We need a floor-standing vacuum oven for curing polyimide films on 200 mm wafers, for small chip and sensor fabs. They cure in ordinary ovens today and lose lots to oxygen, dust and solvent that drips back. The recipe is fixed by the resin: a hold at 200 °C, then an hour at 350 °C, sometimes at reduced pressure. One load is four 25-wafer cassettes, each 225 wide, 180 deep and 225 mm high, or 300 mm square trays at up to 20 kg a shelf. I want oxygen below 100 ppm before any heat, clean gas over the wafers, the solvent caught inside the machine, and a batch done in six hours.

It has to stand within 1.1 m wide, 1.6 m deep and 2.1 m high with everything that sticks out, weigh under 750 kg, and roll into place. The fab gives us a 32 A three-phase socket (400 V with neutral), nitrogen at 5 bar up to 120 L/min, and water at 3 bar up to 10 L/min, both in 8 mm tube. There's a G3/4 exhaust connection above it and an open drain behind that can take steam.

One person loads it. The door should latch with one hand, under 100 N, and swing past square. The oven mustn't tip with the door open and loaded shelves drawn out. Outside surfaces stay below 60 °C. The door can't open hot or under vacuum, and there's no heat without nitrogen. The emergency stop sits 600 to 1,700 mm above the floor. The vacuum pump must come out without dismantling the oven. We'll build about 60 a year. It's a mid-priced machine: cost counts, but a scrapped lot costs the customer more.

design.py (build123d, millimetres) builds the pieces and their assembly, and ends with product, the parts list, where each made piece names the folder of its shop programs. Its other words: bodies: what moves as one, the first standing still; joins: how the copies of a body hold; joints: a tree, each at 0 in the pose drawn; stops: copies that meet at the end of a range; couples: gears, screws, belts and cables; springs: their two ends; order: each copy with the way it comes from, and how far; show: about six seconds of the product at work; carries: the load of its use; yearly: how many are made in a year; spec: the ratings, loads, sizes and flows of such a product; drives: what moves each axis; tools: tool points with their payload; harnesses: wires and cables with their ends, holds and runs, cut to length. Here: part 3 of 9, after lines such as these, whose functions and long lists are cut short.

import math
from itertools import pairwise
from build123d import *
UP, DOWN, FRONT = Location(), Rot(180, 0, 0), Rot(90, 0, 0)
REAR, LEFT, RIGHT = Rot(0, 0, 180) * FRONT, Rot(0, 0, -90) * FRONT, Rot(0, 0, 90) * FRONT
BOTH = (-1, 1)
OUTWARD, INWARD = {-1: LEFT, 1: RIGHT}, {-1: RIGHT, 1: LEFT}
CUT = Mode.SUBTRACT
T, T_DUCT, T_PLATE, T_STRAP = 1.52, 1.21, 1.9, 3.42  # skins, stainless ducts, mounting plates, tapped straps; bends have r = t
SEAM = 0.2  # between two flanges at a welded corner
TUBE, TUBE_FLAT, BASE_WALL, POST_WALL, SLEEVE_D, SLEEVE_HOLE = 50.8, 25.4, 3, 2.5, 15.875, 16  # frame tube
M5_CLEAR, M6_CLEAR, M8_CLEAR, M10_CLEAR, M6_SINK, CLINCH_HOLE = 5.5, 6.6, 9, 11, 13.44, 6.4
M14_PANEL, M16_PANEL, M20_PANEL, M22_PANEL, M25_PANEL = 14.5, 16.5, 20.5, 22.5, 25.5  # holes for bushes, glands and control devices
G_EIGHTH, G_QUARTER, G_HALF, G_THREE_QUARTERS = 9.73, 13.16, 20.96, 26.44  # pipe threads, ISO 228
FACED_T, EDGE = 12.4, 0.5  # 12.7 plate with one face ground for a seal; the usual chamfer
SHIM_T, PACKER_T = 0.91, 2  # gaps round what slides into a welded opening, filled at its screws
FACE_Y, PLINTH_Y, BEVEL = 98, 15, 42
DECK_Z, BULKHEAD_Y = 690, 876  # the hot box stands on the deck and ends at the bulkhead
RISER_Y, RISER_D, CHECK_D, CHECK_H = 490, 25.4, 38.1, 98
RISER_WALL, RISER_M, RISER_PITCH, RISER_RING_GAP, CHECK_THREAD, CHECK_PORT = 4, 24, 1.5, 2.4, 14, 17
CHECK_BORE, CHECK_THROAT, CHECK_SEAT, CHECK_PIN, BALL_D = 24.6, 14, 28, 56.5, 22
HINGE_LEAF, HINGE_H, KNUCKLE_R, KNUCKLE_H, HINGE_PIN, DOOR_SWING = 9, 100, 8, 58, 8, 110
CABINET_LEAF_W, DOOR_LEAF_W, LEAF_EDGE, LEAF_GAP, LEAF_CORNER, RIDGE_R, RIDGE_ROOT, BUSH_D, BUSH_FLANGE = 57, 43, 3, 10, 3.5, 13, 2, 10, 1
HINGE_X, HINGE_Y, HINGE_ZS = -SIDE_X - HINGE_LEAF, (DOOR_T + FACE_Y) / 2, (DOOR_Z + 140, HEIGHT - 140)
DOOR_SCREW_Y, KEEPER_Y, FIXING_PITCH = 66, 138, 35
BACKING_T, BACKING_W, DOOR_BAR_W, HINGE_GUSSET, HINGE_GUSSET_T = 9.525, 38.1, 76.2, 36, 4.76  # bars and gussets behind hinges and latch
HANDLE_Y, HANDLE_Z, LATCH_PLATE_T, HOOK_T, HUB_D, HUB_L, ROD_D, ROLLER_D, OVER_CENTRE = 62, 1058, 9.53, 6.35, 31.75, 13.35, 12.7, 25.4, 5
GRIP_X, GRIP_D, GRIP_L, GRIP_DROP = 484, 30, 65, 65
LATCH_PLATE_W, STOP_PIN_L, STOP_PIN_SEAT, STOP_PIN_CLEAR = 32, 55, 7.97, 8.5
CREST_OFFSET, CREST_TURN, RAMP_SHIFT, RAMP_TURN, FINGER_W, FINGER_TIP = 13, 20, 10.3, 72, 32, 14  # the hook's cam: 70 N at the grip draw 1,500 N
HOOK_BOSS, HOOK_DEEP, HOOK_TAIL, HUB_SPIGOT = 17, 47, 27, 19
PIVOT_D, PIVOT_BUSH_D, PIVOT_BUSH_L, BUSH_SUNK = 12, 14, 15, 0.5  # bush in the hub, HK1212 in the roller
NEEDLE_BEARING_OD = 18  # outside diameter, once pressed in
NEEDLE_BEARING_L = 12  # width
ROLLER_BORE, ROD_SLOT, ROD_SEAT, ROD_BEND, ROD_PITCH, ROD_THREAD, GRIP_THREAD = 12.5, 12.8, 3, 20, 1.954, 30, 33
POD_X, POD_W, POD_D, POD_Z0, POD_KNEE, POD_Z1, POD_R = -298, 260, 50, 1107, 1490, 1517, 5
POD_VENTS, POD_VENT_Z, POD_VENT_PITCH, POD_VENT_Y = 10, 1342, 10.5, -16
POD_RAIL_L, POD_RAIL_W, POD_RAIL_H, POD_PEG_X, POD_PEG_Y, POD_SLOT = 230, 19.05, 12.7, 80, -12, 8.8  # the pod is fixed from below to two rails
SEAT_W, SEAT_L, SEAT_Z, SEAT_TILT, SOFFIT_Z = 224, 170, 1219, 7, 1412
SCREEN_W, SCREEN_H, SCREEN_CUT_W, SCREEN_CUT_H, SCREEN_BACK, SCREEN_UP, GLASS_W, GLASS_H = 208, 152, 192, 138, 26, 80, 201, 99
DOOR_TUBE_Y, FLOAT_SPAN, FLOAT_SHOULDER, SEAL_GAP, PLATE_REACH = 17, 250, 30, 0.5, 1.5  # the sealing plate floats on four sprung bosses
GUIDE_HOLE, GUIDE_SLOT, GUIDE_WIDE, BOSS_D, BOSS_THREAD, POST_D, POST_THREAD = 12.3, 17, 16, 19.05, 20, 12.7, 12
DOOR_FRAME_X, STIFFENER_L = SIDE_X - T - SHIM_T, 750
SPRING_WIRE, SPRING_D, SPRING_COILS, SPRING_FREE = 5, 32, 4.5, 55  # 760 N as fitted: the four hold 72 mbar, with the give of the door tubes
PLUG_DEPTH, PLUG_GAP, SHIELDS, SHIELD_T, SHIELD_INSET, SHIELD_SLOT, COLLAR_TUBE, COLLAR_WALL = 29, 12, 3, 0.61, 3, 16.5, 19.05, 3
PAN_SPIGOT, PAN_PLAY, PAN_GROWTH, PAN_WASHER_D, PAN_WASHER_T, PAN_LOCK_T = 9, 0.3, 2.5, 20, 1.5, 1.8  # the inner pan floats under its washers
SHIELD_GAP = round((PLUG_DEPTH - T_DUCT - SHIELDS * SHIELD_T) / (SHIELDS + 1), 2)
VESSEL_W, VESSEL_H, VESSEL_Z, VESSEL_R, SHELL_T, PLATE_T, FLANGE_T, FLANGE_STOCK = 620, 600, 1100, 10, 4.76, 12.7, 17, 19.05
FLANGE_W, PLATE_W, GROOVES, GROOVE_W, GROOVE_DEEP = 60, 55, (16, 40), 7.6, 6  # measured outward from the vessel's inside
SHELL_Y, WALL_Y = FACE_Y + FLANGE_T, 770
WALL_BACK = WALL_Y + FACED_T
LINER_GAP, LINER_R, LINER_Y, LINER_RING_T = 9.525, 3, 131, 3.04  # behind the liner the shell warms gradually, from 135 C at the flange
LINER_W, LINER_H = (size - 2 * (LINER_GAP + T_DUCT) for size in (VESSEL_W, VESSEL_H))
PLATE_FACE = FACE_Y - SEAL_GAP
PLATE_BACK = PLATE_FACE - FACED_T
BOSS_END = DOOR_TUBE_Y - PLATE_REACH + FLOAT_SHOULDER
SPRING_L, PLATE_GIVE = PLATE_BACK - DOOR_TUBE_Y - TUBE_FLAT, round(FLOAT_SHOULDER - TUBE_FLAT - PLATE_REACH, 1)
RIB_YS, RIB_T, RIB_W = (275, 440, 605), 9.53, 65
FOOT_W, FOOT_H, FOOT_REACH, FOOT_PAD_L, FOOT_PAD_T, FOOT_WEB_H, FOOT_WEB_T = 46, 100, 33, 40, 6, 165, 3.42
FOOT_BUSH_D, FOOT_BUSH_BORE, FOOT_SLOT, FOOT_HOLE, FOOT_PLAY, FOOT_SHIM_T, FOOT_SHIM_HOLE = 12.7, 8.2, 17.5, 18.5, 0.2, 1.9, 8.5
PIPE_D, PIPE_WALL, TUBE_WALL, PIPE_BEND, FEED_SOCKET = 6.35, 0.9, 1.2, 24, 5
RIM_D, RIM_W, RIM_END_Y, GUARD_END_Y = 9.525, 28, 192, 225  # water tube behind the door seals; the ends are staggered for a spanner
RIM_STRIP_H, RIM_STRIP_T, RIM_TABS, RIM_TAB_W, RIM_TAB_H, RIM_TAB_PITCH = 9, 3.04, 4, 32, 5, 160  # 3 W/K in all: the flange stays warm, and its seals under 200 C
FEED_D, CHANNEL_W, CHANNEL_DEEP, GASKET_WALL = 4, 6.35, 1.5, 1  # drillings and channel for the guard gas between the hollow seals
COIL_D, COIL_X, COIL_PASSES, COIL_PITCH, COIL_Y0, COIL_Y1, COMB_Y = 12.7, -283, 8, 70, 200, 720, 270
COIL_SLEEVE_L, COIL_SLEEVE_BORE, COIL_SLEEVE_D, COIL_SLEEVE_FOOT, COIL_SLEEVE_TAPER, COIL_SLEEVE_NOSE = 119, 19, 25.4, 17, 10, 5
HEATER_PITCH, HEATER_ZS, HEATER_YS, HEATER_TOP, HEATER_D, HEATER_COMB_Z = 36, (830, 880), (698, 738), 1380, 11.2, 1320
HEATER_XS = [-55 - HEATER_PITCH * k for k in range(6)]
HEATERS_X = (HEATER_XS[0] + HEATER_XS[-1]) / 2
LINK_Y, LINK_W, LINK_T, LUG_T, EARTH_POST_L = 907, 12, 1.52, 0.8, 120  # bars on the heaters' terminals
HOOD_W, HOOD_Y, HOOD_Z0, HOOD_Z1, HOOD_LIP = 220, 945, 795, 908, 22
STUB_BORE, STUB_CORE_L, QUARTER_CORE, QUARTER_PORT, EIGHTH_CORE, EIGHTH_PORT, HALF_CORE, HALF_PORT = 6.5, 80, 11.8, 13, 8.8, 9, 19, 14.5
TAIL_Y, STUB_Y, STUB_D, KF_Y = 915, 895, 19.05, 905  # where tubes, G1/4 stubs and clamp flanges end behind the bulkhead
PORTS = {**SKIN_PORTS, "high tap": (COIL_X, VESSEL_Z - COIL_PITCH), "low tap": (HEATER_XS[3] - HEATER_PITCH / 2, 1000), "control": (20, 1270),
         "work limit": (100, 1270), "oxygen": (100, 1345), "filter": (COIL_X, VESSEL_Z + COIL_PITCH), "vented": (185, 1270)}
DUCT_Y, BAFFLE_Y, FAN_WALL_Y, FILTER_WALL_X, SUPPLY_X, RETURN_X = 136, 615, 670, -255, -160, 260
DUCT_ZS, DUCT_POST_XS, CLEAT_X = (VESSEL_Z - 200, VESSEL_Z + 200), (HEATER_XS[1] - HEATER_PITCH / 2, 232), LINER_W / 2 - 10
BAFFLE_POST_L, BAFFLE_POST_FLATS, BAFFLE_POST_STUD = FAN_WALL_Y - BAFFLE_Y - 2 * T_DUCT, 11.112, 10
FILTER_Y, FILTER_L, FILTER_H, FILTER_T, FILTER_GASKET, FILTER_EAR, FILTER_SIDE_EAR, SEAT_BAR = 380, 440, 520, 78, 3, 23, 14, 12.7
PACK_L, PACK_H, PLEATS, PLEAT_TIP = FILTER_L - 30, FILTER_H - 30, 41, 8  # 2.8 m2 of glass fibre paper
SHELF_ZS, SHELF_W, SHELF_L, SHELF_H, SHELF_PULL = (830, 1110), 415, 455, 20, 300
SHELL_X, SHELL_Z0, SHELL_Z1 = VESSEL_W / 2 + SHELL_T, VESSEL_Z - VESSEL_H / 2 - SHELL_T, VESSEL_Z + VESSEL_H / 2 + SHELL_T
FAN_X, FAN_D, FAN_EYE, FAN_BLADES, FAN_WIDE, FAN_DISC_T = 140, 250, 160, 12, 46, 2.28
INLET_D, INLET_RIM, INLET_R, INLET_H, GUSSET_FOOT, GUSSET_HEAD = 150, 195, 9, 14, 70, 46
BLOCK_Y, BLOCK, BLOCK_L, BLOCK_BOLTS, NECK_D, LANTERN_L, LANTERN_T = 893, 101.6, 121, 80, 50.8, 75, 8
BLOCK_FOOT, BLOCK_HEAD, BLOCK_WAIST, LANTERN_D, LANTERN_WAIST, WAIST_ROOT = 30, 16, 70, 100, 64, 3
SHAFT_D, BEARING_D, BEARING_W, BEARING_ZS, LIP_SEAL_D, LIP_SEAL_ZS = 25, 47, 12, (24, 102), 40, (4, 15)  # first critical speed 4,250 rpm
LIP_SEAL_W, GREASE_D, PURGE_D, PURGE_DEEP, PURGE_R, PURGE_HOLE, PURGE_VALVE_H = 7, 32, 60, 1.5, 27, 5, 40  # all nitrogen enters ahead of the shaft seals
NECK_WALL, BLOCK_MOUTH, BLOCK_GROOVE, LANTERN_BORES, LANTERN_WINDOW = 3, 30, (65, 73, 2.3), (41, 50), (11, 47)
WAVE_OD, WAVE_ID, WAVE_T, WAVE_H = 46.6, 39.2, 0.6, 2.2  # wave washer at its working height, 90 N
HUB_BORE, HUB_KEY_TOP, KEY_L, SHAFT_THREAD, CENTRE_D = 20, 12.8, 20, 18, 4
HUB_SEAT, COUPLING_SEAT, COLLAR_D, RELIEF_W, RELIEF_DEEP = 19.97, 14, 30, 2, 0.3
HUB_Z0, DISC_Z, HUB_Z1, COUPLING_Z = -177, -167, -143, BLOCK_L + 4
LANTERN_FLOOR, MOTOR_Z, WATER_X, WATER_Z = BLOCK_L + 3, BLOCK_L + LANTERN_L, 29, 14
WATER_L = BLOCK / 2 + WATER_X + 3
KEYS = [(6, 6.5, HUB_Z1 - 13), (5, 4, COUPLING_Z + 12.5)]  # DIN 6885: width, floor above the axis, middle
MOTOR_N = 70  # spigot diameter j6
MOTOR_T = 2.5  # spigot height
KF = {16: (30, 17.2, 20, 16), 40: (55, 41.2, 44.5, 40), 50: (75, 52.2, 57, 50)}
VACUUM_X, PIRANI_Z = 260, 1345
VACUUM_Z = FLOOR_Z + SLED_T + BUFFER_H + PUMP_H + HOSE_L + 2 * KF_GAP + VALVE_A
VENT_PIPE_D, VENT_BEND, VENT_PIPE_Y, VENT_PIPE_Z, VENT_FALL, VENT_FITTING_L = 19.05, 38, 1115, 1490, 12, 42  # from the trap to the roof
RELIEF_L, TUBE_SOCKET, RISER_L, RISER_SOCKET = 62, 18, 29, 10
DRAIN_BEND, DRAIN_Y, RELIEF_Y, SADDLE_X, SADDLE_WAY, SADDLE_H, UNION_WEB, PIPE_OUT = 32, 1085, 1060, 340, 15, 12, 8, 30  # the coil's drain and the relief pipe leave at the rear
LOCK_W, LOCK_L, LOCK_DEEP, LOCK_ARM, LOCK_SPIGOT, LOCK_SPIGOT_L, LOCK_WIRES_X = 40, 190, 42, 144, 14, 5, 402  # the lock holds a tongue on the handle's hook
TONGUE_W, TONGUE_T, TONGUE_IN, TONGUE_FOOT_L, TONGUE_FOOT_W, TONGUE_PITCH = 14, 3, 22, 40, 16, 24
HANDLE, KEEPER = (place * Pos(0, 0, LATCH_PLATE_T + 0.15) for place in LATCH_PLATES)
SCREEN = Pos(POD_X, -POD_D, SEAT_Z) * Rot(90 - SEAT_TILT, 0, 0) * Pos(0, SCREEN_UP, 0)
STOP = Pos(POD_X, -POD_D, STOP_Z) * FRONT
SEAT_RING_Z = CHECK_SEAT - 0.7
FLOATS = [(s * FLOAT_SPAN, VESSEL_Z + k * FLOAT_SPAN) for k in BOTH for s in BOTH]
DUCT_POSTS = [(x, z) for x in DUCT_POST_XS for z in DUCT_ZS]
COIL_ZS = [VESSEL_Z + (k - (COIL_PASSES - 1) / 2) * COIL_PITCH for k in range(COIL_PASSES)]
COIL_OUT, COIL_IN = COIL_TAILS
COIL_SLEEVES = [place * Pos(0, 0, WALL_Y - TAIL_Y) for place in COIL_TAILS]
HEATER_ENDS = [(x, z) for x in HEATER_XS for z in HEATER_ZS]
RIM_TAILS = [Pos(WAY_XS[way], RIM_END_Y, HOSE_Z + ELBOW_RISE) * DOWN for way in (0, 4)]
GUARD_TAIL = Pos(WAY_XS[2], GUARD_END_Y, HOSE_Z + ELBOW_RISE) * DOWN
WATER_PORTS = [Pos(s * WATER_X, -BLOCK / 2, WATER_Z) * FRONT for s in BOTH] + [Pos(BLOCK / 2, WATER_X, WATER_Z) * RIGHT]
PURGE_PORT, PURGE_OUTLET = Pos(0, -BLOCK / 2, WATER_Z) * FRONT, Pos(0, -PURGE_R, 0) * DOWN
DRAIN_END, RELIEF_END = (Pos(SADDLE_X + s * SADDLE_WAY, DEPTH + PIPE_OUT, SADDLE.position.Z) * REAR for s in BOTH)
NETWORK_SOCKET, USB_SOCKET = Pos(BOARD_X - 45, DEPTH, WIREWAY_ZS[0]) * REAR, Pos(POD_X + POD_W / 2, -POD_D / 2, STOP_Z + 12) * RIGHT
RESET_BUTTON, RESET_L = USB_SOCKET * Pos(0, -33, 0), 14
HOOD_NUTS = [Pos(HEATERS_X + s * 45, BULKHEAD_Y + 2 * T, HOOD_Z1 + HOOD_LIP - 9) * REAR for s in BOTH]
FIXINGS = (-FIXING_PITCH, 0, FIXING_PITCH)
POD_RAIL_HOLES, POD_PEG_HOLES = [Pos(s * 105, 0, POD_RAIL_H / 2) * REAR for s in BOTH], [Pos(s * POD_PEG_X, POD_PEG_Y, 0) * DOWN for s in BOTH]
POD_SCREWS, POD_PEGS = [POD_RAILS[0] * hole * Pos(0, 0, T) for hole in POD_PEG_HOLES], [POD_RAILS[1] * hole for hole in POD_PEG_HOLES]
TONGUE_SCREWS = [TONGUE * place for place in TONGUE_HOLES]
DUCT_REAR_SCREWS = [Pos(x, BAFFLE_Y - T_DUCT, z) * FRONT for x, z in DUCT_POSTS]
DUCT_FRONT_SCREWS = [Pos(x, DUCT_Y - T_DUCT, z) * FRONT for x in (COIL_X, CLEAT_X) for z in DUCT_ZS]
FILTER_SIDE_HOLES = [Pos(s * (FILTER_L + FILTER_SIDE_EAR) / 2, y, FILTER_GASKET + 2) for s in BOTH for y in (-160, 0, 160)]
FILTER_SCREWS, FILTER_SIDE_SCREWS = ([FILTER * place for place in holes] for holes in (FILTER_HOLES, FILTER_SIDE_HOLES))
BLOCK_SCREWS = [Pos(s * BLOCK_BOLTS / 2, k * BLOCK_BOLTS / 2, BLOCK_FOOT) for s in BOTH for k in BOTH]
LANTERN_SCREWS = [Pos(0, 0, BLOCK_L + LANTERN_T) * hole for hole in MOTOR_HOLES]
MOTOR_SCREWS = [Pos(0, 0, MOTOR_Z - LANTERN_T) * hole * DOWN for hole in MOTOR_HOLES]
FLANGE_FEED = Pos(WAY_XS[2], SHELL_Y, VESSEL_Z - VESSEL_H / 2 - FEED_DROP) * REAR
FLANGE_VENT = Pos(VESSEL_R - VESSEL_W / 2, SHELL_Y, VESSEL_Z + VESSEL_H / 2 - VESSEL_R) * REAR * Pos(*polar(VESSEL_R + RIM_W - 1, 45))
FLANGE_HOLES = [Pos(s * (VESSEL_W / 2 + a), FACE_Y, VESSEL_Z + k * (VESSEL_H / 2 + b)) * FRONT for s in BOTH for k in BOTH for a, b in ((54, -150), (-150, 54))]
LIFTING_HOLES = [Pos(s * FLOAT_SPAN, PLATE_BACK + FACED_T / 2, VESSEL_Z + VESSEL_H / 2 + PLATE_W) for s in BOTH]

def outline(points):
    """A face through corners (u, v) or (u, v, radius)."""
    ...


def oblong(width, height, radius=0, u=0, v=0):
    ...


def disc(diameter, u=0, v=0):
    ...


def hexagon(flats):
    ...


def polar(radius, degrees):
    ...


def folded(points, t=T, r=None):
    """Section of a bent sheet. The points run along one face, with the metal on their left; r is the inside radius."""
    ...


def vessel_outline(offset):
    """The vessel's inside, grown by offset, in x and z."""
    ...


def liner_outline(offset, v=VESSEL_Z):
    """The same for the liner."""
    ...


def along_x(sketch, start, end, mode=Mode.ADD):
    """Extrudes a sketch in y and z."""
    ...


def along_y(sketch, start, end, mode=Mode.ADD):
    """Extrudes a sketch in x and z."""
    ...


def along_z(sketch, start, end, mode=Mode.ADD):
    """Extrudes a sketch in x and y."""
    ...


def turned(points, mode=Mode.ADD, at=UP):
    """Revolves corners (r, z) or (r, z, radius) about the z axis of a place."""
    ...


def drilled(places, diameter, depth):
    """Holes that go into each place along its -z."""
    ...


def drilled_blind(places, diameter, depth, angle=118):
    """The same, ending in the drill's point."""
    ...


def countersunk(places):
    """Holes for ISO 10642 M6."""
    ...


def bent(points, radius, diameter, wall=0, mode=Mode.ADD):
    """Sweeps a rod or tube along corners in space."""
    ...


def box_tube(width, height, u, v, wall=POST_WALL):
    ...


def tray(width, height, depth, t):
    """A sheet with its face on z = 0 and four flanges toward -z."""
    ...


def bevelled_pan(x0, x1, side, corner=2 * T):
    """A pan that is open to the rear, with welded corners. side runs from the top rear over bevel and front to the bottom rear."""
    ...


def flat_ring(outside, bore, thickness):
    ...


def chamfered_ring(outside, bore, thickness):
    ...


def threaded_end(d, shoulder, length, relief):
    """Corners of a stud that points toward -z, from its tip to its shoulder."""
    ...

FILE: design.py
def make_door_stiffener():
    """Welded on edge along a door tube: the springs bend the pair by 0.2."""
    with BuildPart() as tube:
        along_x(box_tube(TUBE, TUBE_FLAT, TUBE / 2, 0), -STIFFENER_L / 2, STIFFENER_L / 2)
    return tube.part


def door_cross_tube():
    along_x(box_tube(TUBE_FLAT, TUBE, TUBE_FLAT / 2, 0), BACKING_T - DOOR_FRAME_X, DOOR_FRAME_X - BACKING_T)


def make_door_tube():
    """The sealing plate hangs in its hole and slot."""
    with BuildPart() as tube:
        door_cross_tube()
        drilled([Pos(-FLOAT_SPAN, 0, 0) * FRONT], GUIDE_HOLE, TUBE_FLAT)
        along_y(oblong(GUIDE_SLOT, GUIDE_HOLE, GUIDE_HOLE / 2, FLOAT_SPAN), 0, TUBE_FLAT, CUT)  # the hot plate grows along this slot
    return tube.part


def make_lower_door_tube():
    """Its wide holes let the hot plate grow downward and sideways."""
    with BuildPart() as tube:
        door_cross_tube()
        drilled([Pos(s * FLOAT_SPAN, 0, 0) * FRONT for s in BOTH], GUIDE_WIDE, TUBE_FLAT)
    return tube.part


def make_door_shim():
    with BuildPart() as shim:
        along_z(oblong(BACKING_W, HINGE_H, 3), 0, SHIM_T)
        drilled([Pos(0, y, SHIM_T) for y in FIXINGS], M10_CLEAR, SHIM_T)
    return shim.part


def make_sealing_plate():
    with BuildPart() as plate:
        along_y(vessel_outline(PLATE_W), PLATE_BACK, PLATE_FACE)
        drilled(LIFTING_HOLES, 6, 14)  # M6, for two lifting eyes
    return plate.part


def tapped_post(diameter, length, thread, depth):
    r = diameter / 2
    with BuildPart() as post:
        turned([(0, 0), (r, 0), (r, length - EDGE), (r - EDGE, length), (0, length)])
        drilled([Pos(0, 0, length)], thread, depth)
    return post.part


def make_plate_boss():
    return tapped_post(BOSS_D, PLATE_BACK - BOSS_END, 10, BOSS_THREAD)  # M10


def make_plate_spring():
    return flat_ring(SPRING_D, SPRING_D - 2 * SPRING_WIRE, SPRING_L)


def make_pan_spacer():
    """Its screw clamps the washer on the spigot, and leaves the inner pan free to slide on the shoulder."""
    shoulder, top = PLUG_DEPTH - T_DUCT, PLUG_DEPTH + PAN_PLAY
    with BuildPart() as post:
        turned([(0, 0), (POST_D / 2, 0), (POST_D / 2, shoulder), (PAN_SPIGOT / 2, shoulder), (PAN_SPIGOT / 2, top), (0, top)])
        drilled([Pos(0, 0, top)], 5, POST_THREAD)  # M5
    return post.part


def make_inner_pan():  # shields the sealing plate from the hot gas
    with BuildPart() as pan:
        tray(VESSEL_W - 2 * PLUG_GAP, VESSEL_H - 2 * PLUG_GAP, PLUG_DEPTH - 1, T_DUCT)
        with BuildSketch(), PolarLocations(math.sqrt(2) * FLOAT_SPAN, len(FLOATS), 45):
            SlotCenterToCenter(2 * PAN_GROWTH, PAN_SPIGOT + 2 * PAN_PLAY)  # radial slots keep it centred as it grows
        extrude(amount=-T_DUCT, mode=CUT)
    return pan.part


def make_heat_shield():
    """Three bright sheets in the inner pan keep radiant heat off the sealing plate and its gaskets. Radial slots keep them centred as they grow."""
    inset = 2 * (PLUG_GAP + T_DUCT + SHIELD_INSET)
    with BuildPart() as shield:
        with BuildSketch():
            RectangleRounded(VESSEL_W - inset, VESSEL_H - inset, SHIELD_INSET)
            with PolarLocations(math.sqrt(2) * FLOAT_SPAN, len(FLOATS), 45):
                SlotOverall(SHIELD_SLOT, POST_D + SEAM, mode=CUT)
        extrude(amount=SHIELD_T)
    return shield.part


def make_shield_collar():
    return flat_ring(COLLAR_TUBE, COLLAR_TUBE - 2 * COLLAR_WALL, SHIELD_GAP)


def make_cabinet_leaf():
    """The ridge beside its knuckles stops the door leaf."""
    ridge = polar(RIDGE_R, 270 - DOOR_SWING)
    with BuildPart() as leaf:
        along_z(outline([(HINGE_LEAF, 0), (HINGE_LEAF, CABINET_LEAF_W), (0, CABINET_LEAF_W, LEAF_EDGE), (0, 32, 12), (ridge[0] + 1, ridge[1] + 4, LEAF_EDGE), ridge, (0, 0)]),
                -HINGE_H / 2, HINGE_H / 2)
        Cylinder(KNUCKLE_R, HINGE_H)
        fillet(leaf.edges().filter_by(Axis.Z).sort_by_distance((*polar(KNUCKLE_R, 270 - DOOR_SWING), 0))[0], RIDGE_ROOT)
        along_x(oblong(2 * LEAF_GAP + 4, KNUCKLE_H + 2 * BUSH_FLANGE + 0.2, LEAF_CORNER, -1), -RIDGE_R, HINGE_LEAF, CUT)
        Hole(HINGE_PIN / 2)
        countersunk([Pos(0, KEEPER_Y - HINGE_Y, z) * LEFT for z in FIXINGS])
    return leaf.part


def make_door_leaf():
    h, k = HINGE_H / 2, KNUCKLE_H / 2
    with BuildPart() as leaf:
        along_x(outline([(-DOOR_LEAF_W, -h), (-LEAF_GAP, -h), (-LEAF_GAP, -k, LEAF_CORNER), (0, -k), (0, k), (-LEAF_GAP, k, LEAF_CORNER), (-LEAF_GAP, h), (-DOOR_LEAF_W, h)]),
                0, HINGE_LEAF)
        fillet(leaf.edges().filter_by(Axis.Z).sort_by_distance((0, -DOOR_LEAF_W, 0))[0], LEAF_EDGE)
        Cylinder(KNUCKLE_R, KNUCKLE_H)
        Hole(BUSH_D / 2)
        countersunk([Pos(0, DOOR_SCREW_Y - HINGE_Y, z) * LEFT for z in FIXINGS])
    return leaf.part


def make_latch_plate():
    with BuildPart() as plate:
        along_z(oblong(LATCH_PLATE_W, HINGE_H, 6), 0, LATCH_PLATE_T)
        drilled([DOWN], 10, LATCH_PLATE_T)  # M10
        countersunk([Pos(0, s * FIXING_PITCH, LATCH_PLATE_T) for s in BOTH])
    return plate.part

def make_cam_hook():
    """The inside of its finger is two arcs off the pivot: a long, even ramp draws the keeper roller in by 4, and a short crest passes dead centre
    just before the roller meets the floor of the hook. Its tail carries the lock's tongue."""
    r, near = ROLLER_D / 2, Vector(*polar(-CREST_OFFSET, OVER_CENTRE))
    far, crest = near + polar(RAMP_SHIFT, CREST_TURN), (Vector(KEEPER_Y - HANDLE_Y, 0) - near).length + r
    ramp, root, knee = crest - RAMP_SHIFT, Vector(near.X + math.sqrt(crest ** 2 - (r + near.Y) ** 2), -r), near + polar(crest, CREST_TURN)
    tip, back, heel = far + polar(ramp, RAMP_TURN), far + polar(ramp + FINGER_TIP, RAMP_TURN), root + (FINGER_W, 0)
    boss, end, tail = HOOK_BOSS, LOCK_ARM + TONGUE_FOOT_L / 2 + 2, HOOK_TAIL - HOOK_DEEP
    with BuildPart() as hook:
        with BuildSketch() as profile:
            add(outline([(-boss, boss, 14), (-boss, -boss, 14), (root.X - r, -HOOK_DEEP, 40), (end, -HOOK_DEEP, 6), (end, tail, 6), (heel.X, tail, 6), (heel.X, -r),
                         (50, -r, 20), (boss, boss, 14)]))
            with BuildLine():
                RadiusArc(root, knee, -crest)
                RadiusArc(knee, tip, -ramp)
                ThreePointArc(tip, (tip + back) / 2 + polar(FINGER_TIP / 2, RAMP_TURN + 90), back)
                TangentArc(heel, back, tangent=(0, 1))
                Line(heel, root)
            make_face()
            fillet(profile.vertices().sort_by_distance(root)[0], 6)
        extrude(amount=HOOK_T)
        drilled([DOWN], HUB_SPIGOT + SEAM, HOOK_T)
        drilled(TONGUE_SCREWS, 5, TONGUE_T + HOOK_T)  # M5
    return hook.part


def make_handle_hub():
    r, bore = HUB_D / 2, PIVOT_BUSH_D / 2
    with BuildPart() as hub:
        turned([(bore, -HOOK_T), (HUB_SPIGOT / 2, -HOOK_T), (HUB_SPIGOT / 2, 0), (r, 0), (r, HUB_L - EDGE), (r - EDGE, HUB_L), (bore, HUB_L)])
        along_z(oblong(ROD_SLOT, 2 * ROD_SEAT, 0, 0, -HUB_D / 2), 0, HUB_L, CUT)  # the rod is welded into this slot
    return hub.part


def make_keeper_roller():
    r, seat, bore, length, floor = ROLLER_D / 2, NEEDLE_BEARING_OD / 2, ROLLER_BORE / 2, HOOK_T + HUB_L, NEEDLE_BEARING_L + BUSH_SUNK
    with BuildPart() as roller:
        turned([(seat + EDGE, 0), (r - EDGE, 0), (r, EDGE), (r, length - EDGE), (r - EDGE, length), (bore, length), (bore, floor), (seat, floor), (seat, EDGE)])
    return roller.part


def handle_rod_way():
    near, far = HOOK_T + HUB_L / 2, GRIP_X - HANDLE.position.X
    return [(0, ROD_SEAT - HUB_D / 2, near), (0, -34, near), (0, near - far - 34, far), (0, 1 - GRIP_DROP - ROD_THREAD, far)]


def make_handle_rod():
    with BuildPart() as rod:
        bent(handle_rod_way(), ROD_BEND, ROD_D)  # 1/2-13 UNC on its lower end
        chamfer(rod.faces().filter_by(GeomType.PLANE).edges(), EDGE)
    return rod.part


def make_handle_grip():
    with BuildPart() as grip:
        turned([(0, 0), (9, 0), (GRIP_D / 2, 8, 6), (GRIP_D / 2 - 1, GRIP_L, 6), (0, GRIP_L)])
        drilled([DOWN], ROD_D, GRIP_THREAD)  # 1/2-13 UNC
    return grip.part


def make_control_pod():
    with BuildPart() as pod:
        bevelled_pan(POD_X - POD_W / 2, POD_X + POD_W / 2, [(-1, POD_Z1), (-POD_D, POD_KNEE), (-POD_D, POD_Z0), (0, POD_Z0)], POD_R)
        along_y(oblong(SEAT_W, SOFFIT_Z + 1 - SEAT_Z + SEAM, 0, POD_X, (SOFFIT_Z + 1 + SEAT_Z - SEAM) / 2), -POD_D, T - POD_D, CUT)
        drilled([STOP], M22_PANEL, T)  # 22 mm control device
        drilled([USB_SOCKET, RESET_BUTTON], M22_PANEL, T)
        drilled(POD_SCREWS, M5_CLEAR, T)
        drilled([Pos(POD_X + s * POD_W / 2, POD_VENT_Y, POD_VENT_Z + k * POD_VENT_PITCH) * OUTWARD[s] for s in BOTH for k in range(POD_VENTS)], 7, T)
    return pod.part


def make_screen_seat():
    back, rise = polar(SEAT_L, 90 - SEAT_TILT)
    with BuildPart() as seat:
        along_x(folded([(-POD_D, SOFFIT_Z), (back - POD_D, SEAT_Z + rise), (-POD_D, SEAT_Z)]), POD_X - SEAT_W / 2, POD_X + SEAT_W / 2)
        with Locations(SCREEN):
            Box(SCREEN_CUT_W, SCREEN_CUT_H, 4 * T, mode=CUT)
    return seat.part


def make_screen_cheek():
    with BuildPart() as cheek:
        along_x(outline([(T, SEAT_Z - 3), (8, SEAT_Z - 3, 2), (28, SEAT_Z + SEAT_L, 4), (8, SOFFIT_Z + 4, 2), (T, SOFFIT_Z + 4)]), -T / 2, T / 2)
    return cheek.part


def make_pod_strap():
    """Welded across the pod; its slots slide up over the heads of the two screws under the upper rail."""
    with BuildPart() as strap:
        along_z(oblong(POD_W - 2 * T, 22, 0, 0, POD_PEG_Y), 0, T_STRAP)
        along_z([oblong(POD_SLOT + 1.2, POD_SLOT, POD_SLOT / 2, s * POD_PEG_X, POD_PEG_Y) for s in BOTH], 0, T_STRAP, CUT)
    return strap.part


def make_pod_rail():
    with BuildPart() as rail:
        Box(POD_RAIL_L, POD_RAIL_W, POD_RAIL_H, align=(Align.CENTER, Align.MAX, Align.MIN))
        drilled(POD_RAIL_HOLES + POD_PEG_HOLES, 5, POD_RAIL_W)  # M5
    return rail.part


# ======== Vessel

def make_lower_shell():
    with BuildPart() as shell:
        along_y(folded([(-SHELL_X, VESSEL_Z), (-SHELL_X, SHELL_Z0), (SHELL_X, SHELL_Z0), (SHELL_X, VESSEL_Z)], SHELL_T, VESSEL_R), SHELL_Y, WALL_Y)
    return shell.part


def make_upper_shell():
    with BuildPart() as shell:
        along_y(folded([(SHELL_X, VESSEL_Z), (SHELL_X, SHELL_Z1), (-SHELL_X, SHELL_Z1), (-SHELL_X, VESSEL_Z)], SHELL_T, VESSEL_R), SHELL_Y, WALL_Y)
    return shell.part


def make_liner_half():
    """A thermal sleeve: welded to the shell only at its hot rear end, it keeps the moving gas off the shell, and is free to grow at the door."""
    a, b = LINER_W / 2 + T_DUCT, LINER_H / 2 + T_DUCT
    with BuildPart() as half:
        along_y(folded([(-a, 0), (-a, -b), (a, -b), (a, 0)], T_DUCT, LINER_R), LINER_Y, FAN_WALL_Y)
    return half.part


def make_liner_ring():
    """Half of the ring that shuts the gap behind the liner, so that no gas goes round the filter."""
    y0 = FAN_WALL_Y - LINER_RING_T
    with BuildPart() as ring:
        along_y(oblong(VESSEL_W, VESSEL_H, VESSEL_R), y0, FAN_WALL_Y)
        along_y([liner_outline(T_DUCT, 0), oblong(2 * VESSEL_W, VESSEL_H, 0, 0, VESSEL_H / 2)], y0, FAN_WALL_Y, CUT)
    return ring.part


def make_liner_skid():
    """Under the liner's floor, it carries a duct wall, and slides on the shell."""
    return flat_ring(LINER_GAP, LINER_GAP - 2 * TUBE_WALL, BAFFLE_Y - LINER_Y)


def make_door_flange():
    """Faced and grooved on the welded vessel. Two grooves pinch the 8 mm hollow cords; nitrogen sweeps along the channel between them, from the feed to the vent."""
    with BuildPart() as flange:
        along_y(vessel_outline(FLANGE_W), FACE_Y, SHELL_Y)
        along_y(vessel_outline(0), FACE_Y, SHELL_Y, CUT)
        for middle in GROOVES:
            round_the_door(oblong(GROOVE_DEEP, GROOVE_W, 0, GROOVE_DEEP / 2), middle, CUT)
        round_the_door(oblong(CHANNEL_DEEP, CHANNEL_W, 0, CHANNEL_DEEP / 2), RIM_W, CUT)
        drilled([FLANGE_FEED, FLANGE_VENT], FEED_D, FLANGE_T)
        drilled_blind([FLANGE_FEED], STUB_BORE, FEED_SOCKET)
        drilled(FLANGE_HOLES, M5_CLEAR, FLANGE_T)  # outside the seals; they hold it flat on the mill and in the welding jig
    return flange.part


def round_the_door(section, offset, mode=Mode.ADD):
    """Sweeps a section in y and z round the vessel's mouth, in the face of the flange."""
    path = Pos(0, FACE_Y, 0) * Plane.XZ.location * vessel_outline(offset).outer_wire()
    sweep(Pos(0, FACE_Y, VESSEL_Z + VESSEL_H / 2 + offset) * Plane.YZ.location * section, path, mode=mode)


def make_rear_wall():
    """Its inner face is ground for the heaters' metal seals."""
    holes = [disc(NECK_D + SEAM, FAN_X, VESSEL_Z), disc(KF[40][2] + SEAM, VACUUM_X, VACUUM_Z), disc(KF[16][2] + SEAM, VACUUM_X, PIRANI_Z),
             *[disc(STUB_D + SEAM, x, z) for x, z in PORTS.values()],
             *[disc(M16_PANEL, x, z) for x, z in HEATER_ENDS], *[disc(COIL_SLEEVE_D + SEAM, COIL_X, place.position.Z) for place in COIL_SLEEVES]]
    with BuildPart() as wall:
        along_y(vessel_outline(SHELL_T), WALL_Y, WALL_BACK)
        along_y(holes, WALL_Y, WALL_BACK, CUT)
    return wall.part


def make_vessel_rib():
    """Half of a hoop; the holes take the lifting shackles."""
    a, b, r = VESSEL_W / 2 + RIB_W, VESSEL_H / 2 + RIB_W, VESSEL_R + SHELL_T
    with BuildPart() as rib:
        along_y(outline([(a, 0), (a, b, 20), (-a, b, 20), (-a, 0), (-SHELL_X, 0), (-SHELL_X, SHELL_Z1 - VESSEL_Z, r), (SHELL_X, SHELL_Z1 - VESSEL_Z, r), (SHELL_X, 0)]), -RIB_T / 2,
                RIB_T / 2)
        along_y([disc(16, s * (a - 24), b - 24) for s in BOTH], -RIB_T / 2, RIB_T / 2, CUT)
    return rib.part


def foot_angle():
    along_x(folded([(RIB_T / 2 - FOOT_REACH, FOOT_H), (RIB_T / 2 - FOOT_REACH, 0), (FOOT_PAD_L / 2, 0)], SHELL_T, 6), -FOOT_W / 2, FOOT_W / 2)


def make_locating_foot():
    """The two front feet hold the vessel against the door's springs; their slots let it grow sideways."""
    with BuildPart() as foot:
        foot_angle()
        along_z(oblong(FOOT_SLOT, FOOT_BUSH_D + FOOT_PLAY, (FOOT_BUSH_D + FOOT_PLAY) / 2), 0, SHELL_T, CUT)
    return foot.part


def make_vessel_foot():
    """Its wide hole lets the vessel grow toward the rear."""
    with BuildPart() as foot:
        foot_angle()
        drilled([DOWN], FOOT_HOLE, SHELL_T)
    return foot.part


def make_foot_web():
    """Closes the inner side of a foot, from the shell's side down to the sole. It takes the door's thrust at the front, and the drag of the sliding sole at the rear."""
    y0, y1 = RIB_T / 2 - FOOT_REACH, FOOT_PAD_L / 2
    with BuildPart() as web:
        along_x(outline([(y0, 0), (y1, 0, 2), (y1, FOOT_WEB_H, 2), (y0, FOOT_WEB_H)]), -FOOT_WEB_T / 2, FOOT_WEB_T / 2)
    return web.part


def make_foot_bush():
    """The nut clamps it tight, and leaves the foot free to slide under the washer."""
    return flat_ring(FOOT_BUSH_D, FOOT_BUSH_BORE, FOOT_PAD_T + SHELL_T + FOOT_PLAY)


def make_foot_shim():
    """Cut from the gauge of sheet that sets the flange plumb."""
    with BuildPart() as shim:
        along_z(oblong(FOOT_W, FOOT_PAD_L, 2), 0, FOOT_SHIM_T)
        drilled([DOWN], FOOT_SHIM_HOLE, FOOT_SHIM_T)
    return shim.part


def make_rim_strip():
    """Holds the water tube off the flange. It stands on tabs, which meter the heat that the water draws."""
    tabs = [oblong(RIM_TAB_W, RIM_STRIP_H, 0, RIM_TAB_PITCH * (k - (RIM_TABS - 1) / 2), RIM_STRIP_H / 2) for k in range(RIM_TABS)]
    with BuildPart() as strip:
        along_z([*tabs, oblong((RIM_TABS - 1) * RIM_TAB_PITCH, RIM_STRIP_H - RIM_TAB_H, 0, 0, (RIM_STRIP_H + RIM_TAB_H) / 2)], -RIM_STRIP_T / 2, RIM_STRIP_T / 2)
    return strip.part


def rim_tube_way():
    a, z0, z1, y = VESSEL_W / 2 + RIM_W, VESSEL_Z - VESSEL_H / 2 - RIM_W, VESSEL_Z + VESSEL_H / 2 + RIM_W, SHELL_Y + RIM_STRIP_H + RIM_D / 2
    feed, back = ([tuple(place.position), (place.position.X, RIM_END_Y, z0), (place.position.X, y, z0)] for place in RIM_TAILS)
    return [*feed, (-a, y, z0), (-a, y, z1), (a, y, z1), *back[::-1]]


def make_rim_tube():
    with BuildPart() as tube:
        bent(rim_tube_way(), PIPE_BEND, RIM_D, TUBE_WALL)
    return tube.part


def guard_gas_way():
    x, y, z = FLANGE_FEED.position
    return [(x, y - FEED_SOCKET, z), (x, GUARD_END_Y, z), tuple(GUARD_TAIL.position)]


def make_guard_gas_pipe():
    with BuildPart() as pipe:
        bent(guard_gas_way(), PIPE_BEND, PIPE_D, PIPE_WALL)
    return pipe.part


def cooling_coil_way():
    corners = []
    for k, z in enumerate(COIL_ZS):
        rear = TAIL_Y if k in (0, COIL_PASSES - 1) else COIL_Y1
        corners += [(0, rear, z), (0, COIL_Y0, z)][::-1 if k % 2 else 1]
    return corners


def make_cooling_coil():
    with BuildPart() as coil:
        bent(cooling_coil_way(), COIL_PITCH / 2, COIL_D, TUBE_WALL)
    return coil.part


def make_coil_sleeve():
    """A thermal sleeve: its foot is welded into the hot wall, and its thin nose to the coil outside the wool. The cold tube touches nothing hot."""
    bore, hole, foot, neck = COIL_SLEEVE_BORE / 2, (COIL_D + SEAM) / 2, COIL_SLEEVE_D / 2, COIL_SLEEVE_L - COIL_SLEEVE_NOSE
    shoulder = neck - (bore - hole)
    with BuildPart() as sleeve:
        turned([(hole, 0), (foot, 0), (foot, COIL_SLEEVE_FOOT), (bore + TUBE_WALL, COIL_SLEEVE_FOOT + COIL_SLEEVE_TAPER), (bore + TUBE_WALL, shoulder), (hole + TUBE_WALL, neck),
                (hole + TUBE_WALL, COIL_SLEEVE_L), (hole, COIL_SLEEVE_L)])
        drilled_blind([DOWN], COIL_SLEEVE_BORE, shoulder - EDGE, 140)
    return sleeve.part


def coil_drain_way():
    (x, y, z), end = COIL_OUT.position, DRAIN_END.position
    return [(x, y + UNION_WEB, z), (x, DRAIN_Y, z), (end.X, DRAIN_Y, end.Z), tuple(end)]


def make_coil_drain_pipe():
    """Falls from the coil's lowest pass to an open drain, with no valve on the way: steam leaves freely, and the coil runs dry once its feed shuts."""
    with BuildPart() as pipe:
        bent(coil_drain_way(), DRAIN_BEND, COIL_D, TUBE_WALL)
    return pipe.part


def make_coil_comb():
    x0 = -LINER_W / 2 - COIL_X
    with BuildPart() as comb:
        along_y(oblong(10 - x0, COIL_PASSES * COIL_PITCH - 30, 0, (10 + x0) / 2, VESSEL_Z), 0, T_PLATE)
        along_y([oblong(30, COIL_D + SEAM, (COIL_D + SEAM) / 2, 15 - COIL_D / 2, z) for z in COIL_ZS], 0, T_PLATE, CUT)
    return comb.part


def make_heater_comb():
    """Keeps the tops of the heaters apart, and lets them grow."""
    front, slot = HEATER_YS[0] - 13, HEATER_D + 0.8
    a = HOOD_W / 2 - 5
    with BuildPart() as comb:
        along_z(outline([(HEATERS_X - a, WALL_Y), (HEATERS_X - a, front, 3), (HEATERS_X + a, front, 3), (HEATERS_X + a, WALL_Y)]), 0, T_PLATE)
        along_z([oblong(slot, 2 * (HEATER_YS[1] - front) + slot, slot / 2, x, front) for x in HEATER_XS], 0, T_PLATE, CUT)
    return comb.part


def link_bar(count):
    with BuildPart() as bar:
        along_z(oblong((count - 1) * HEATER_PITCH + LINK_W, LINK_W, 3), 0, LINK_T)
        with GridLocations(HEATER_PITCH, 0, count, 1):
            Hole(2.5)
    return bar.part


def make_star_bar():
    return link_bar(len(HEATER_XS))


def make_phase_link():
    return link_bar(2)


def make_earth_post():
    """Brings the vessel's earth point out through the wool."""
    return tapped_post(POST_D, EARTH_POST_L, 6, POST_THREAD)  # M6


def make_terminal_hood():
    """Keeps fingers and drips off the heaters' terminals; air and wires enter from below."""
    a, y0 = HOOD_W / 2, BULKHEAD_Y + T
    with BuildPart() as hood:
        along_x(folded([(y0, HOOD_Z1 + HOOD_LIP), (y0, HOOD_Z1 - T), (HOOD_Y - T, HOOD_Z1 - T), (HOOD_Y - T, HOOD_Z0)]), 2 * T - a, a - 2 * T)
        along_z(folded([(a, y0), (a, HOOD_Y), (-a, HOOD_Y), (-a, y0)]), HOOD_Z0, HOOD_Z1 - 2 * T)
        along_y([oblong(4, 30, 2, 12 * k, HOOD_Z1 - 30) for k in range(-7, 8)], HOOD_Y - T, HOOD_Y, CUT)
        drilled([Pos(-HEATERS_X, 0, 0) * place for place in HOOD_NUTS], M5_CLEAR, T)
    return hood.part


def make_port_stub():
    r, foot = STUB_D / 2, WALL_Y - STUB_Y
    with BuildPart() as stub:
        turned([(STUB_BORE / 2, foot), (r - EDGE, foot), (r, foot + EDGE), (r, -EDGE), (r - EDGE, 0), (QUARTER_CORE / 2, 0), (QUARTER_CORE / 2, -STUB_CORE_L),
                (STUB_BORE / 2, -STUB_CORE_L - 1)])
        drilled([UP], G_QUARTER, QUARTER_PORT)  # G1/4 port
    return stub.part


def make_tap_tube():
    """One ends in the duct just ahead of the filter, the other just behind it."""
    with BuildPart() as tube:
        along_z(disc(PIPE_D), 0, WALL_Y - BAFFLE_Y + 20)
        Hole(PIPE_D / 2 - PIPE_WALL)
    return tube.part


def make_exhaust_riser():
    top, neck, r, m, socket = RISER_L, RISER_L - CHECK_THREAD, RISER_D / 2, RISER_M / 2, (VENT_PIPE_D + SEAM) / 2
    with BuildPart() as riser:
        turned([(socket, 0), (r, 0), (r, neck), (m - 1.15, neck), (m - 1.15, neck + 3), (m, neck + 3), (m, top - 1), (m - 1, top), (r - RISER_WALL, top),
                (r - RISER_WALL, RISER_SOCKET), (socket, RISER_SOCKET)])  # M24 x 1.5
    return riser.part


def make_exhaust_valve_body():
    """A ball on an O-ring keeps air out under vacuum, and lifts at 22 mbar. The mouth is a G3/4 port."""
    r, seat, floor = CHECK_D / 2, SEAT_RING_Z - 1.5, CHECK_THREAD + RISER_RING_GAP
    with BuildPart() as body:
        turned([(CHECK_THROAT / 2, 0), (r - EDGE, 0), (r, EDGE), (r, CHECK_H - 1), (r - 1, CHECK_H), (CHECK_BORE / 2, CHECK_H), (CHECK_BORE / 2, CHECK_SEAT), (10.5, CHECK_SEAT),
                (10.5, seat), (CHECK_THROAT / 2, seat)])
        drilled([DOWN], RISER_M - RISER_PITCH, floor)
        drilled([DOWN], RISER_M, CHECK_THREAD)  # M24 x 1.5
        drilled([Pos(0, 0, CHECK_H)], G_THREE_QUARTERS, CHECK_PORT)
        drilled([Pos(r, 0, CHECK_PIN) * RIGHT], 3, CHECK_D)
    return body.part


def make_filter_wall():
    z0, z1 = VESSEL_Z - LINER_H / 2, VESSEL_Z + LINER_H / 2
    with BuildPart() as wall:
        along_z(folded([(-LINER_W / 2, DUCT_Y), (FILTER_WALL_X, DUCT_Y), (FILTER_WALL_X, FAN_WALL_Y)], T_PLATE), z0, z1)
        along_y(liner_outline(0), DUCT_Y, FAN_WALL_Y, Mode.INTERSECT)
        along_x(oblong(PACK_L, PACK_H, 8, FILTER_Y, VESSEL_Z), FILTER_WALL_X - T_PLATE, FILTER_WALL_X, CUT)
        drilled(FILTER_SCREWS + DUCT_FRONT_SCREWS[:2], CLINCH_HOLE, 8)
        drilled(FILTER_SIDE_SCREWS, M6_CLEAR, 8)
    return wall.part


def make_filter_seat_bar():
    """Keeps a side of the filter's seat flat when it heats, and takes three of the filter's screws."""
    with BuildPart() as bar:
        along_z(oblong(SEAT_BAR, LINER_H - 10), -SEAT_BAR, 0)
        drilled([Pos(0, place.position.Y, 0) for place in FILTER_SIDE_HOLES[:3]], 5, SEAT_BAR)  # M5
    return bar.part


def make_duct_cleat():
    with BuildPart() as cleat:
        along_y(oblong(LINER_W - 2 * CLEAT_X, 20), 0, SHELL_T)
        drilled([FRONT], 5, SHELL_T)  # M5
    return cleat.part


def make_plenum_post():
    return tapped_post(POST_D, WALL_Y - FAN_WALL_Y, 5, POST_THREAD)  # M5


def make_baffle_post():
    with BuildPart() as post:
        along_z(hexagon(BAFFLE_POST_FLATS), 0, BAFFLE_POST_L)
        turned([*threaded_end(5, 0, BAFFLE_POST_STUD, 1.5), (0, 0)])  # M5
        drilled([Pos(0, 0, BAFFLE_POST_L)], 5, POST_THREAD)  # M5
    return post.part


def cross_wall(x1, y, corner):
    z0, z1 = VESSEL_Z - LINER_H / 2 + 1, VESSEL_Z + LINER_H / 2 - 1
    along_y(outline([(FILTER_WALL_X + 0.5, z0), (x1, z0, corner), (x1, z1, corner), (FILTER_WALL_X + 0.5, z1)]), y, y + T_DUCT)
    along_y([disc(M5_CLEAR, x, z) for x, z in DUCT_POSTS] + [disc(8, *PORTS[name]) for name in ("low tap", "control", "work limit")], y, y + T_DUCT, CUT)


def make_fan_wall():
    with BuildPart() as wall:
        cross_wall(LINER_W / 2 - 1, FAN_WALL_Y - T_DUCT, LINER_R)
        along_y([disc(INLET_D + 2 * INLET_R, FAN_X, VESSEL_Z), *[oblong(22, 22, 0, CLEAT_X, z) for z in DUCT_ZS]], FAN_WALL_Y - T_DUCT, FAN_WALL_Y, CUT)
    return wall.part


def make_inlet_ring():
    """A bell mouth that reaches through the fan wall into the eye of the wheel."""
    with BuildPart() as ring:
        revolve(Plane.XZ.location * folded([(INLET_RIM / 2, 0), (INLET_D / 2, 0), (INLET_D / 2, INLET_H)], T_DUCT, INLET_R), Axis.Z)
        turned([(INLET_D / 2, INLET_H - 1.8), (INLET_D / 2, INLET_H), (INLET_D / 2 - 1, INLET_H)], CUT)  # where the bottom of the spun cup is parted out
    return ring.part


def make_back_baffle():
    with BuildPart() as wall:
        cross_wall(RETURN_X, BAFFLE_Y, 1)
    return wall.part


def duct_wall(plan, x):
    rows = [z for z in range(VESSEL_Z - 264, VESSEL_Z + 265, 24) if all(abs(z - low - SHELF_H / 2) > 20 for low in SHELF_ZS)]
    with BuildPart() as wall:
        along_z(folded(plan, T_DUCT), VESSEL_Z - LINER_H / 2, VESSEL_Z + LINER_H / 2 - 1)
        along_y(oblong(LINER_W - 2, LINER_H, LINER_R + 2, 0, VESSEL_Z), FACE_Y, WALL_Y, Mode.INTERSECT)
        along_x([oblong(92, 8, 4, FILTER_Y + 104 * (k - 1.5), z) for k in range(4) for z in rows], x - T_DUCT, x + T_DUCT, CUT)
        drilled(DUCT_REAR_SCREWS + DUCT_FRONT_SCREWS, M6_CLEAR, T_DUCT)
    return wall.part


def make_supply_wall():
    y0, y1 = DUCT_Y - T_DUCT, BAFFLE_Y - T_DUCT
    return duct_wall([(COIL_X - 12, y0), (SUPPLY_X, y0), (SUPPLY_X, y1), (DUCT_POST_XS[0] + 15, y1)], SUPPLY_X)


def make_return_wall():
    y0, y1 = DUCT_Y - T_DUCT, BAFFLE_Y - T_DUCT
    return duct_wall([(DUCT_POST_XS[1] - 15, y1), (RETURN_X, y1), (RETURN_X, y0), (LINER_W / 2 - 1, y0)], RETURN_X)


def make_shelf_rail():
    """A channel: its upper flange keeps the drawn shelf from tipping."""
    with BuildPart() as rail:
        along_y(folded([(16, SHELF_H + 1 + T), (0, SHELF_H + 1 + T), (0, -T), (16, -T)]), 6 - SHELF_L / 2, SHELF_L / 2 - 6)
    return rail.part


def make_shelf():
    with BuildPart() as shelf:
        tray(SHELF_W, SHELF_L, SHELF_H, T_PLATE)
        along_z([disc(20, 45 * (i - 3.5), 45 * (k - 4)) for i in range(8) for k in range(9)], -T_PLATE, 0, CUT)
    return shelf.part


# ======== Fan drive and vapour trap

def make_fan_neck():
    with BuildPart() as neck:
        along_z(disc(NECK_D), WALL_Y - BLOCK_Y, -FACED_T)
        Hole(NECK_D / 2 - NECK_WALL, BLOCK_Y)
    return neck.part


def make_neck_flange():
    with BuildPart() as flange:
        along_z(oblong(BLOCK, BLOCK, 4), -FACED_T, 0)
        drilled([UP], 28, FACED_T)
        drilled(BLOCK_SCREWS, 6, BLOCK_FOOT + FACED_T)  # M6
    return flange.part


def make_neck_gusset():
    """Four of them keep the overhung motor's first resonance above its running speed."""
    foot = WALL_BACK - BLOCK_Y
    with BuildPart() as gusset:
        along_y(outline([(NECK_D / 2, foot + 6), (NECK_D / 2 + 6, foot), (GUSSET_FOOT, foot), (GUSSET_HEAD, -FACED_T), (NECK_D / 2 + 6, -FACED_T), (NECK_D / 2, -FACED_T - 6)]),
                -SHELL_T / 2, SHELL_T / 2)
    return gusset.part

def make_bearing_block():
    """Seals and bearings go in from the motor's side, so that vacuum seats them. Water runs round the lip seals through three drillings in the square foot.
    The nitrogen enters by a recess in its face, and sweeps the shaft toward the vessel: no solvent reaches the seals."""
    seal, bearing, (inner, outer, deep) = LIP_SEAL_D / 2, BEARING_D / 2, BLOCK_GROOVE
    waist, rim, head = BLOCK_WAIST / 2, LANTERN_D / 2, BLOCK_L - BLOCK_HEAD
    with BuildPart() as block:
        along_z(oblong(BLOCK, BLOCK), 0, BLOCK_FOOT)
        turned([(0, 0), (rim, 0), (rim, BLOCK_FOOT), (waist, BLOCK_FOOT, WAIST_ROOT), (waist, head, WAIST_ROOT), (rim, head), (rim, BLOCK_L - EDGE), (rim - EDGE, BLOCK_L),
                (0, BLOCK_L)])
        turned([(0, 0), (BLOCK_MOUTH / 2, 0), (BLOCK_MOUTH / 2, LIP_SEAL_ZS[0]), (seal, LIP_SEAL_ZS[0]), (seal, BEARING_ZS[0] - 2 * EDGE), (seal + 2 * EDGE, BEARING_ZS[0]),
                (bearing, BEARING_ZS[0]), (bearing, BLOCK_L - EDGE), (bearing + EDGE, BLOCK_L), (0, BLOCK_L)], CUT)
        turned([(inner / 2, 0), (outer / 2, 0), (outer / 2, deep), (inner / 2, deep)], CUT)  # O-ring 66 x 3
        drilled(BLOCK_SCREWS, M6_CLEAR, BLOCK_FOOT)
        drilled(LANTERN_SCREWS, 6, LANTERN_T + BLOCK_HEAD)  # M6
        drilled_blind(WATER_PORTS, EIGHTH_CORE, WATER_L)
        drilled(WATER_PORTS, G_EIGHTH, EIGHTH_PORT)  # G1/8 ports
        drilled([DOWN], PURGE_D, PURGE_DEEP)
        drilled_blind([PURGE_PORT], QUARTER_CORE, BLOCK / 2 - PURGE_R)
        drilled([PURGE_PORT], G_QUARTER, QUARTER_PORT)  # G1/4 port
        drilled_blind([PURGE_OUTLET], PURGE_HOLE, WATER_Z, 140)
    return block.part


def make_seal_spacer():
    """Keeps a chamber between the lip seals, which is packed with fluorinated grease."""
    return flat_ring(LIP_SEAL_D - SEAM, GREASE_D, LIP_SEAL_ZS[1] - LIP_SEAL_ZS[0] - LIP_SEAL_W)


def make_bearing_spacer():
    """Pushes the front bearing home by its outer ring. It is shorter than the shaft's collar, so that the wave washer preloads the pair."""
    return chamfered_ring(BEARING_D - 0.1, LANTERN_BORES[0], BEARING_ZS[1] - BEARING_ZS[0] - BEARING_W - 0.2)


def make_motor_lantern():
    """Takes an IEC 71 B14 motor; its spigot presses the wave washer on the rear bearing."""
    foot, head, spigot = BLOCK_L + LANTERN_T, MOTOR_Z - LANTERN_T, BEARING_ZS[1] + BEARING_W + WAVE_H
    pilot, recess, (narrow, wide) = BEARING_D / 2 - 0.02, MOTOR_N / 2, (d / 2 for d in LANTERN_BORES)
    waist, rim, step = LANTERN_WAIST / 2, LANTERN_D / 2, MOTOR_T + EDGE
    with BuildPart() as lantern:
        turned([(narrow, spigot), (pilot - EDGE, spigot), (pilot, spigot + EDGE), (pilot, BLOCK_L), (rim - EDGE, BLOCK_L), (rim, BLOCK_L + EDGE), (rim, foot),
                (waist, foot, WAIST_ROOT), (waist, head, WAIST_ROOT), (rim, head), (rim, MOTOR_Z - EDGE), (rim - EDGE, MOTOR_Z), (recess + EDGE, MOTOR_Z),
                (recess, MOTOR_Z - EDGE), (recess, MOTOR_Z - step), (wide, MOTOR_Z - step), (wide, LANTERN_FLOOR), (narrow, LANTERN_FLOOR)])
        along_y(oblong(*LANTERN_WINDOW, LANTERN_WINDOW[0] / 2, 0, (head + foot) / 2), -rim, rim, CUT)  # a key reaches the coupling's set screws, a finger doesn't
        drilled(LANTERN_SCREWS + MOTOR_SCREWS, M6_CLEAR, LANTERN_T)
    return lantern.part


def make_fan_shaft():
    """Its four seats and the track of the lip seals are ground, and run out in reliefs beside their shoulders."""
    r, hub, tail, nose, end = SHAFT_D / 2, HUB_SEAT / 2, COUPLING_SEAT / 2, HUB_Z0 + 1, COUPLING_Z + 25
    front, rear = BEARING_ZS[0] + BEARING_W, BEARING_ZS[1]

    def relief(radius, shoulder, s):
        return [(radius, shoulder - s * RELIEF_W), (radius - RELIEF_DEEP, shoulder - s * RELIEF_W), (radius - RELIEF_DEEP, shoulder)][::s]

    with BuildPart() as shaft:
        turned([(0, nose), (hub - EDGE, nose), (hub, nose + EDGE), *relief(hub, HUB_Z1, 1),
                (r - 2 * EDGE, HUB_Z1), (r - EDGE, HUB_Z1 + 2), (r - EDGE, -6), (r, -3), *relief(r, front, 1),  # two cones lead the lips onto their track
                (COLLAR_D / 2, front), (COLLAR_D / 2, rear), *relief(r, rear, -1), (r, COUPLING_Z - 1), (r - EDGE, COUPLING_Z), *relief(tail, COUPLING_Z, -1),
                (tail, end - EDGE), (tail - EDGE, end), (CENTRE_D / 2, end), (0, end - CENTRE_D / 2 / math.tan(math.radians(30)))])
        for width, floor, middle in KEYS:
            along_y(oblong(width, KEY_L, width / 2, 0, middle), floor, r, CUT)
        drilled([Pos(0, 0, nose) * DOWN], 8, SHAFT_THREAD)  # M8
    return shaft.part
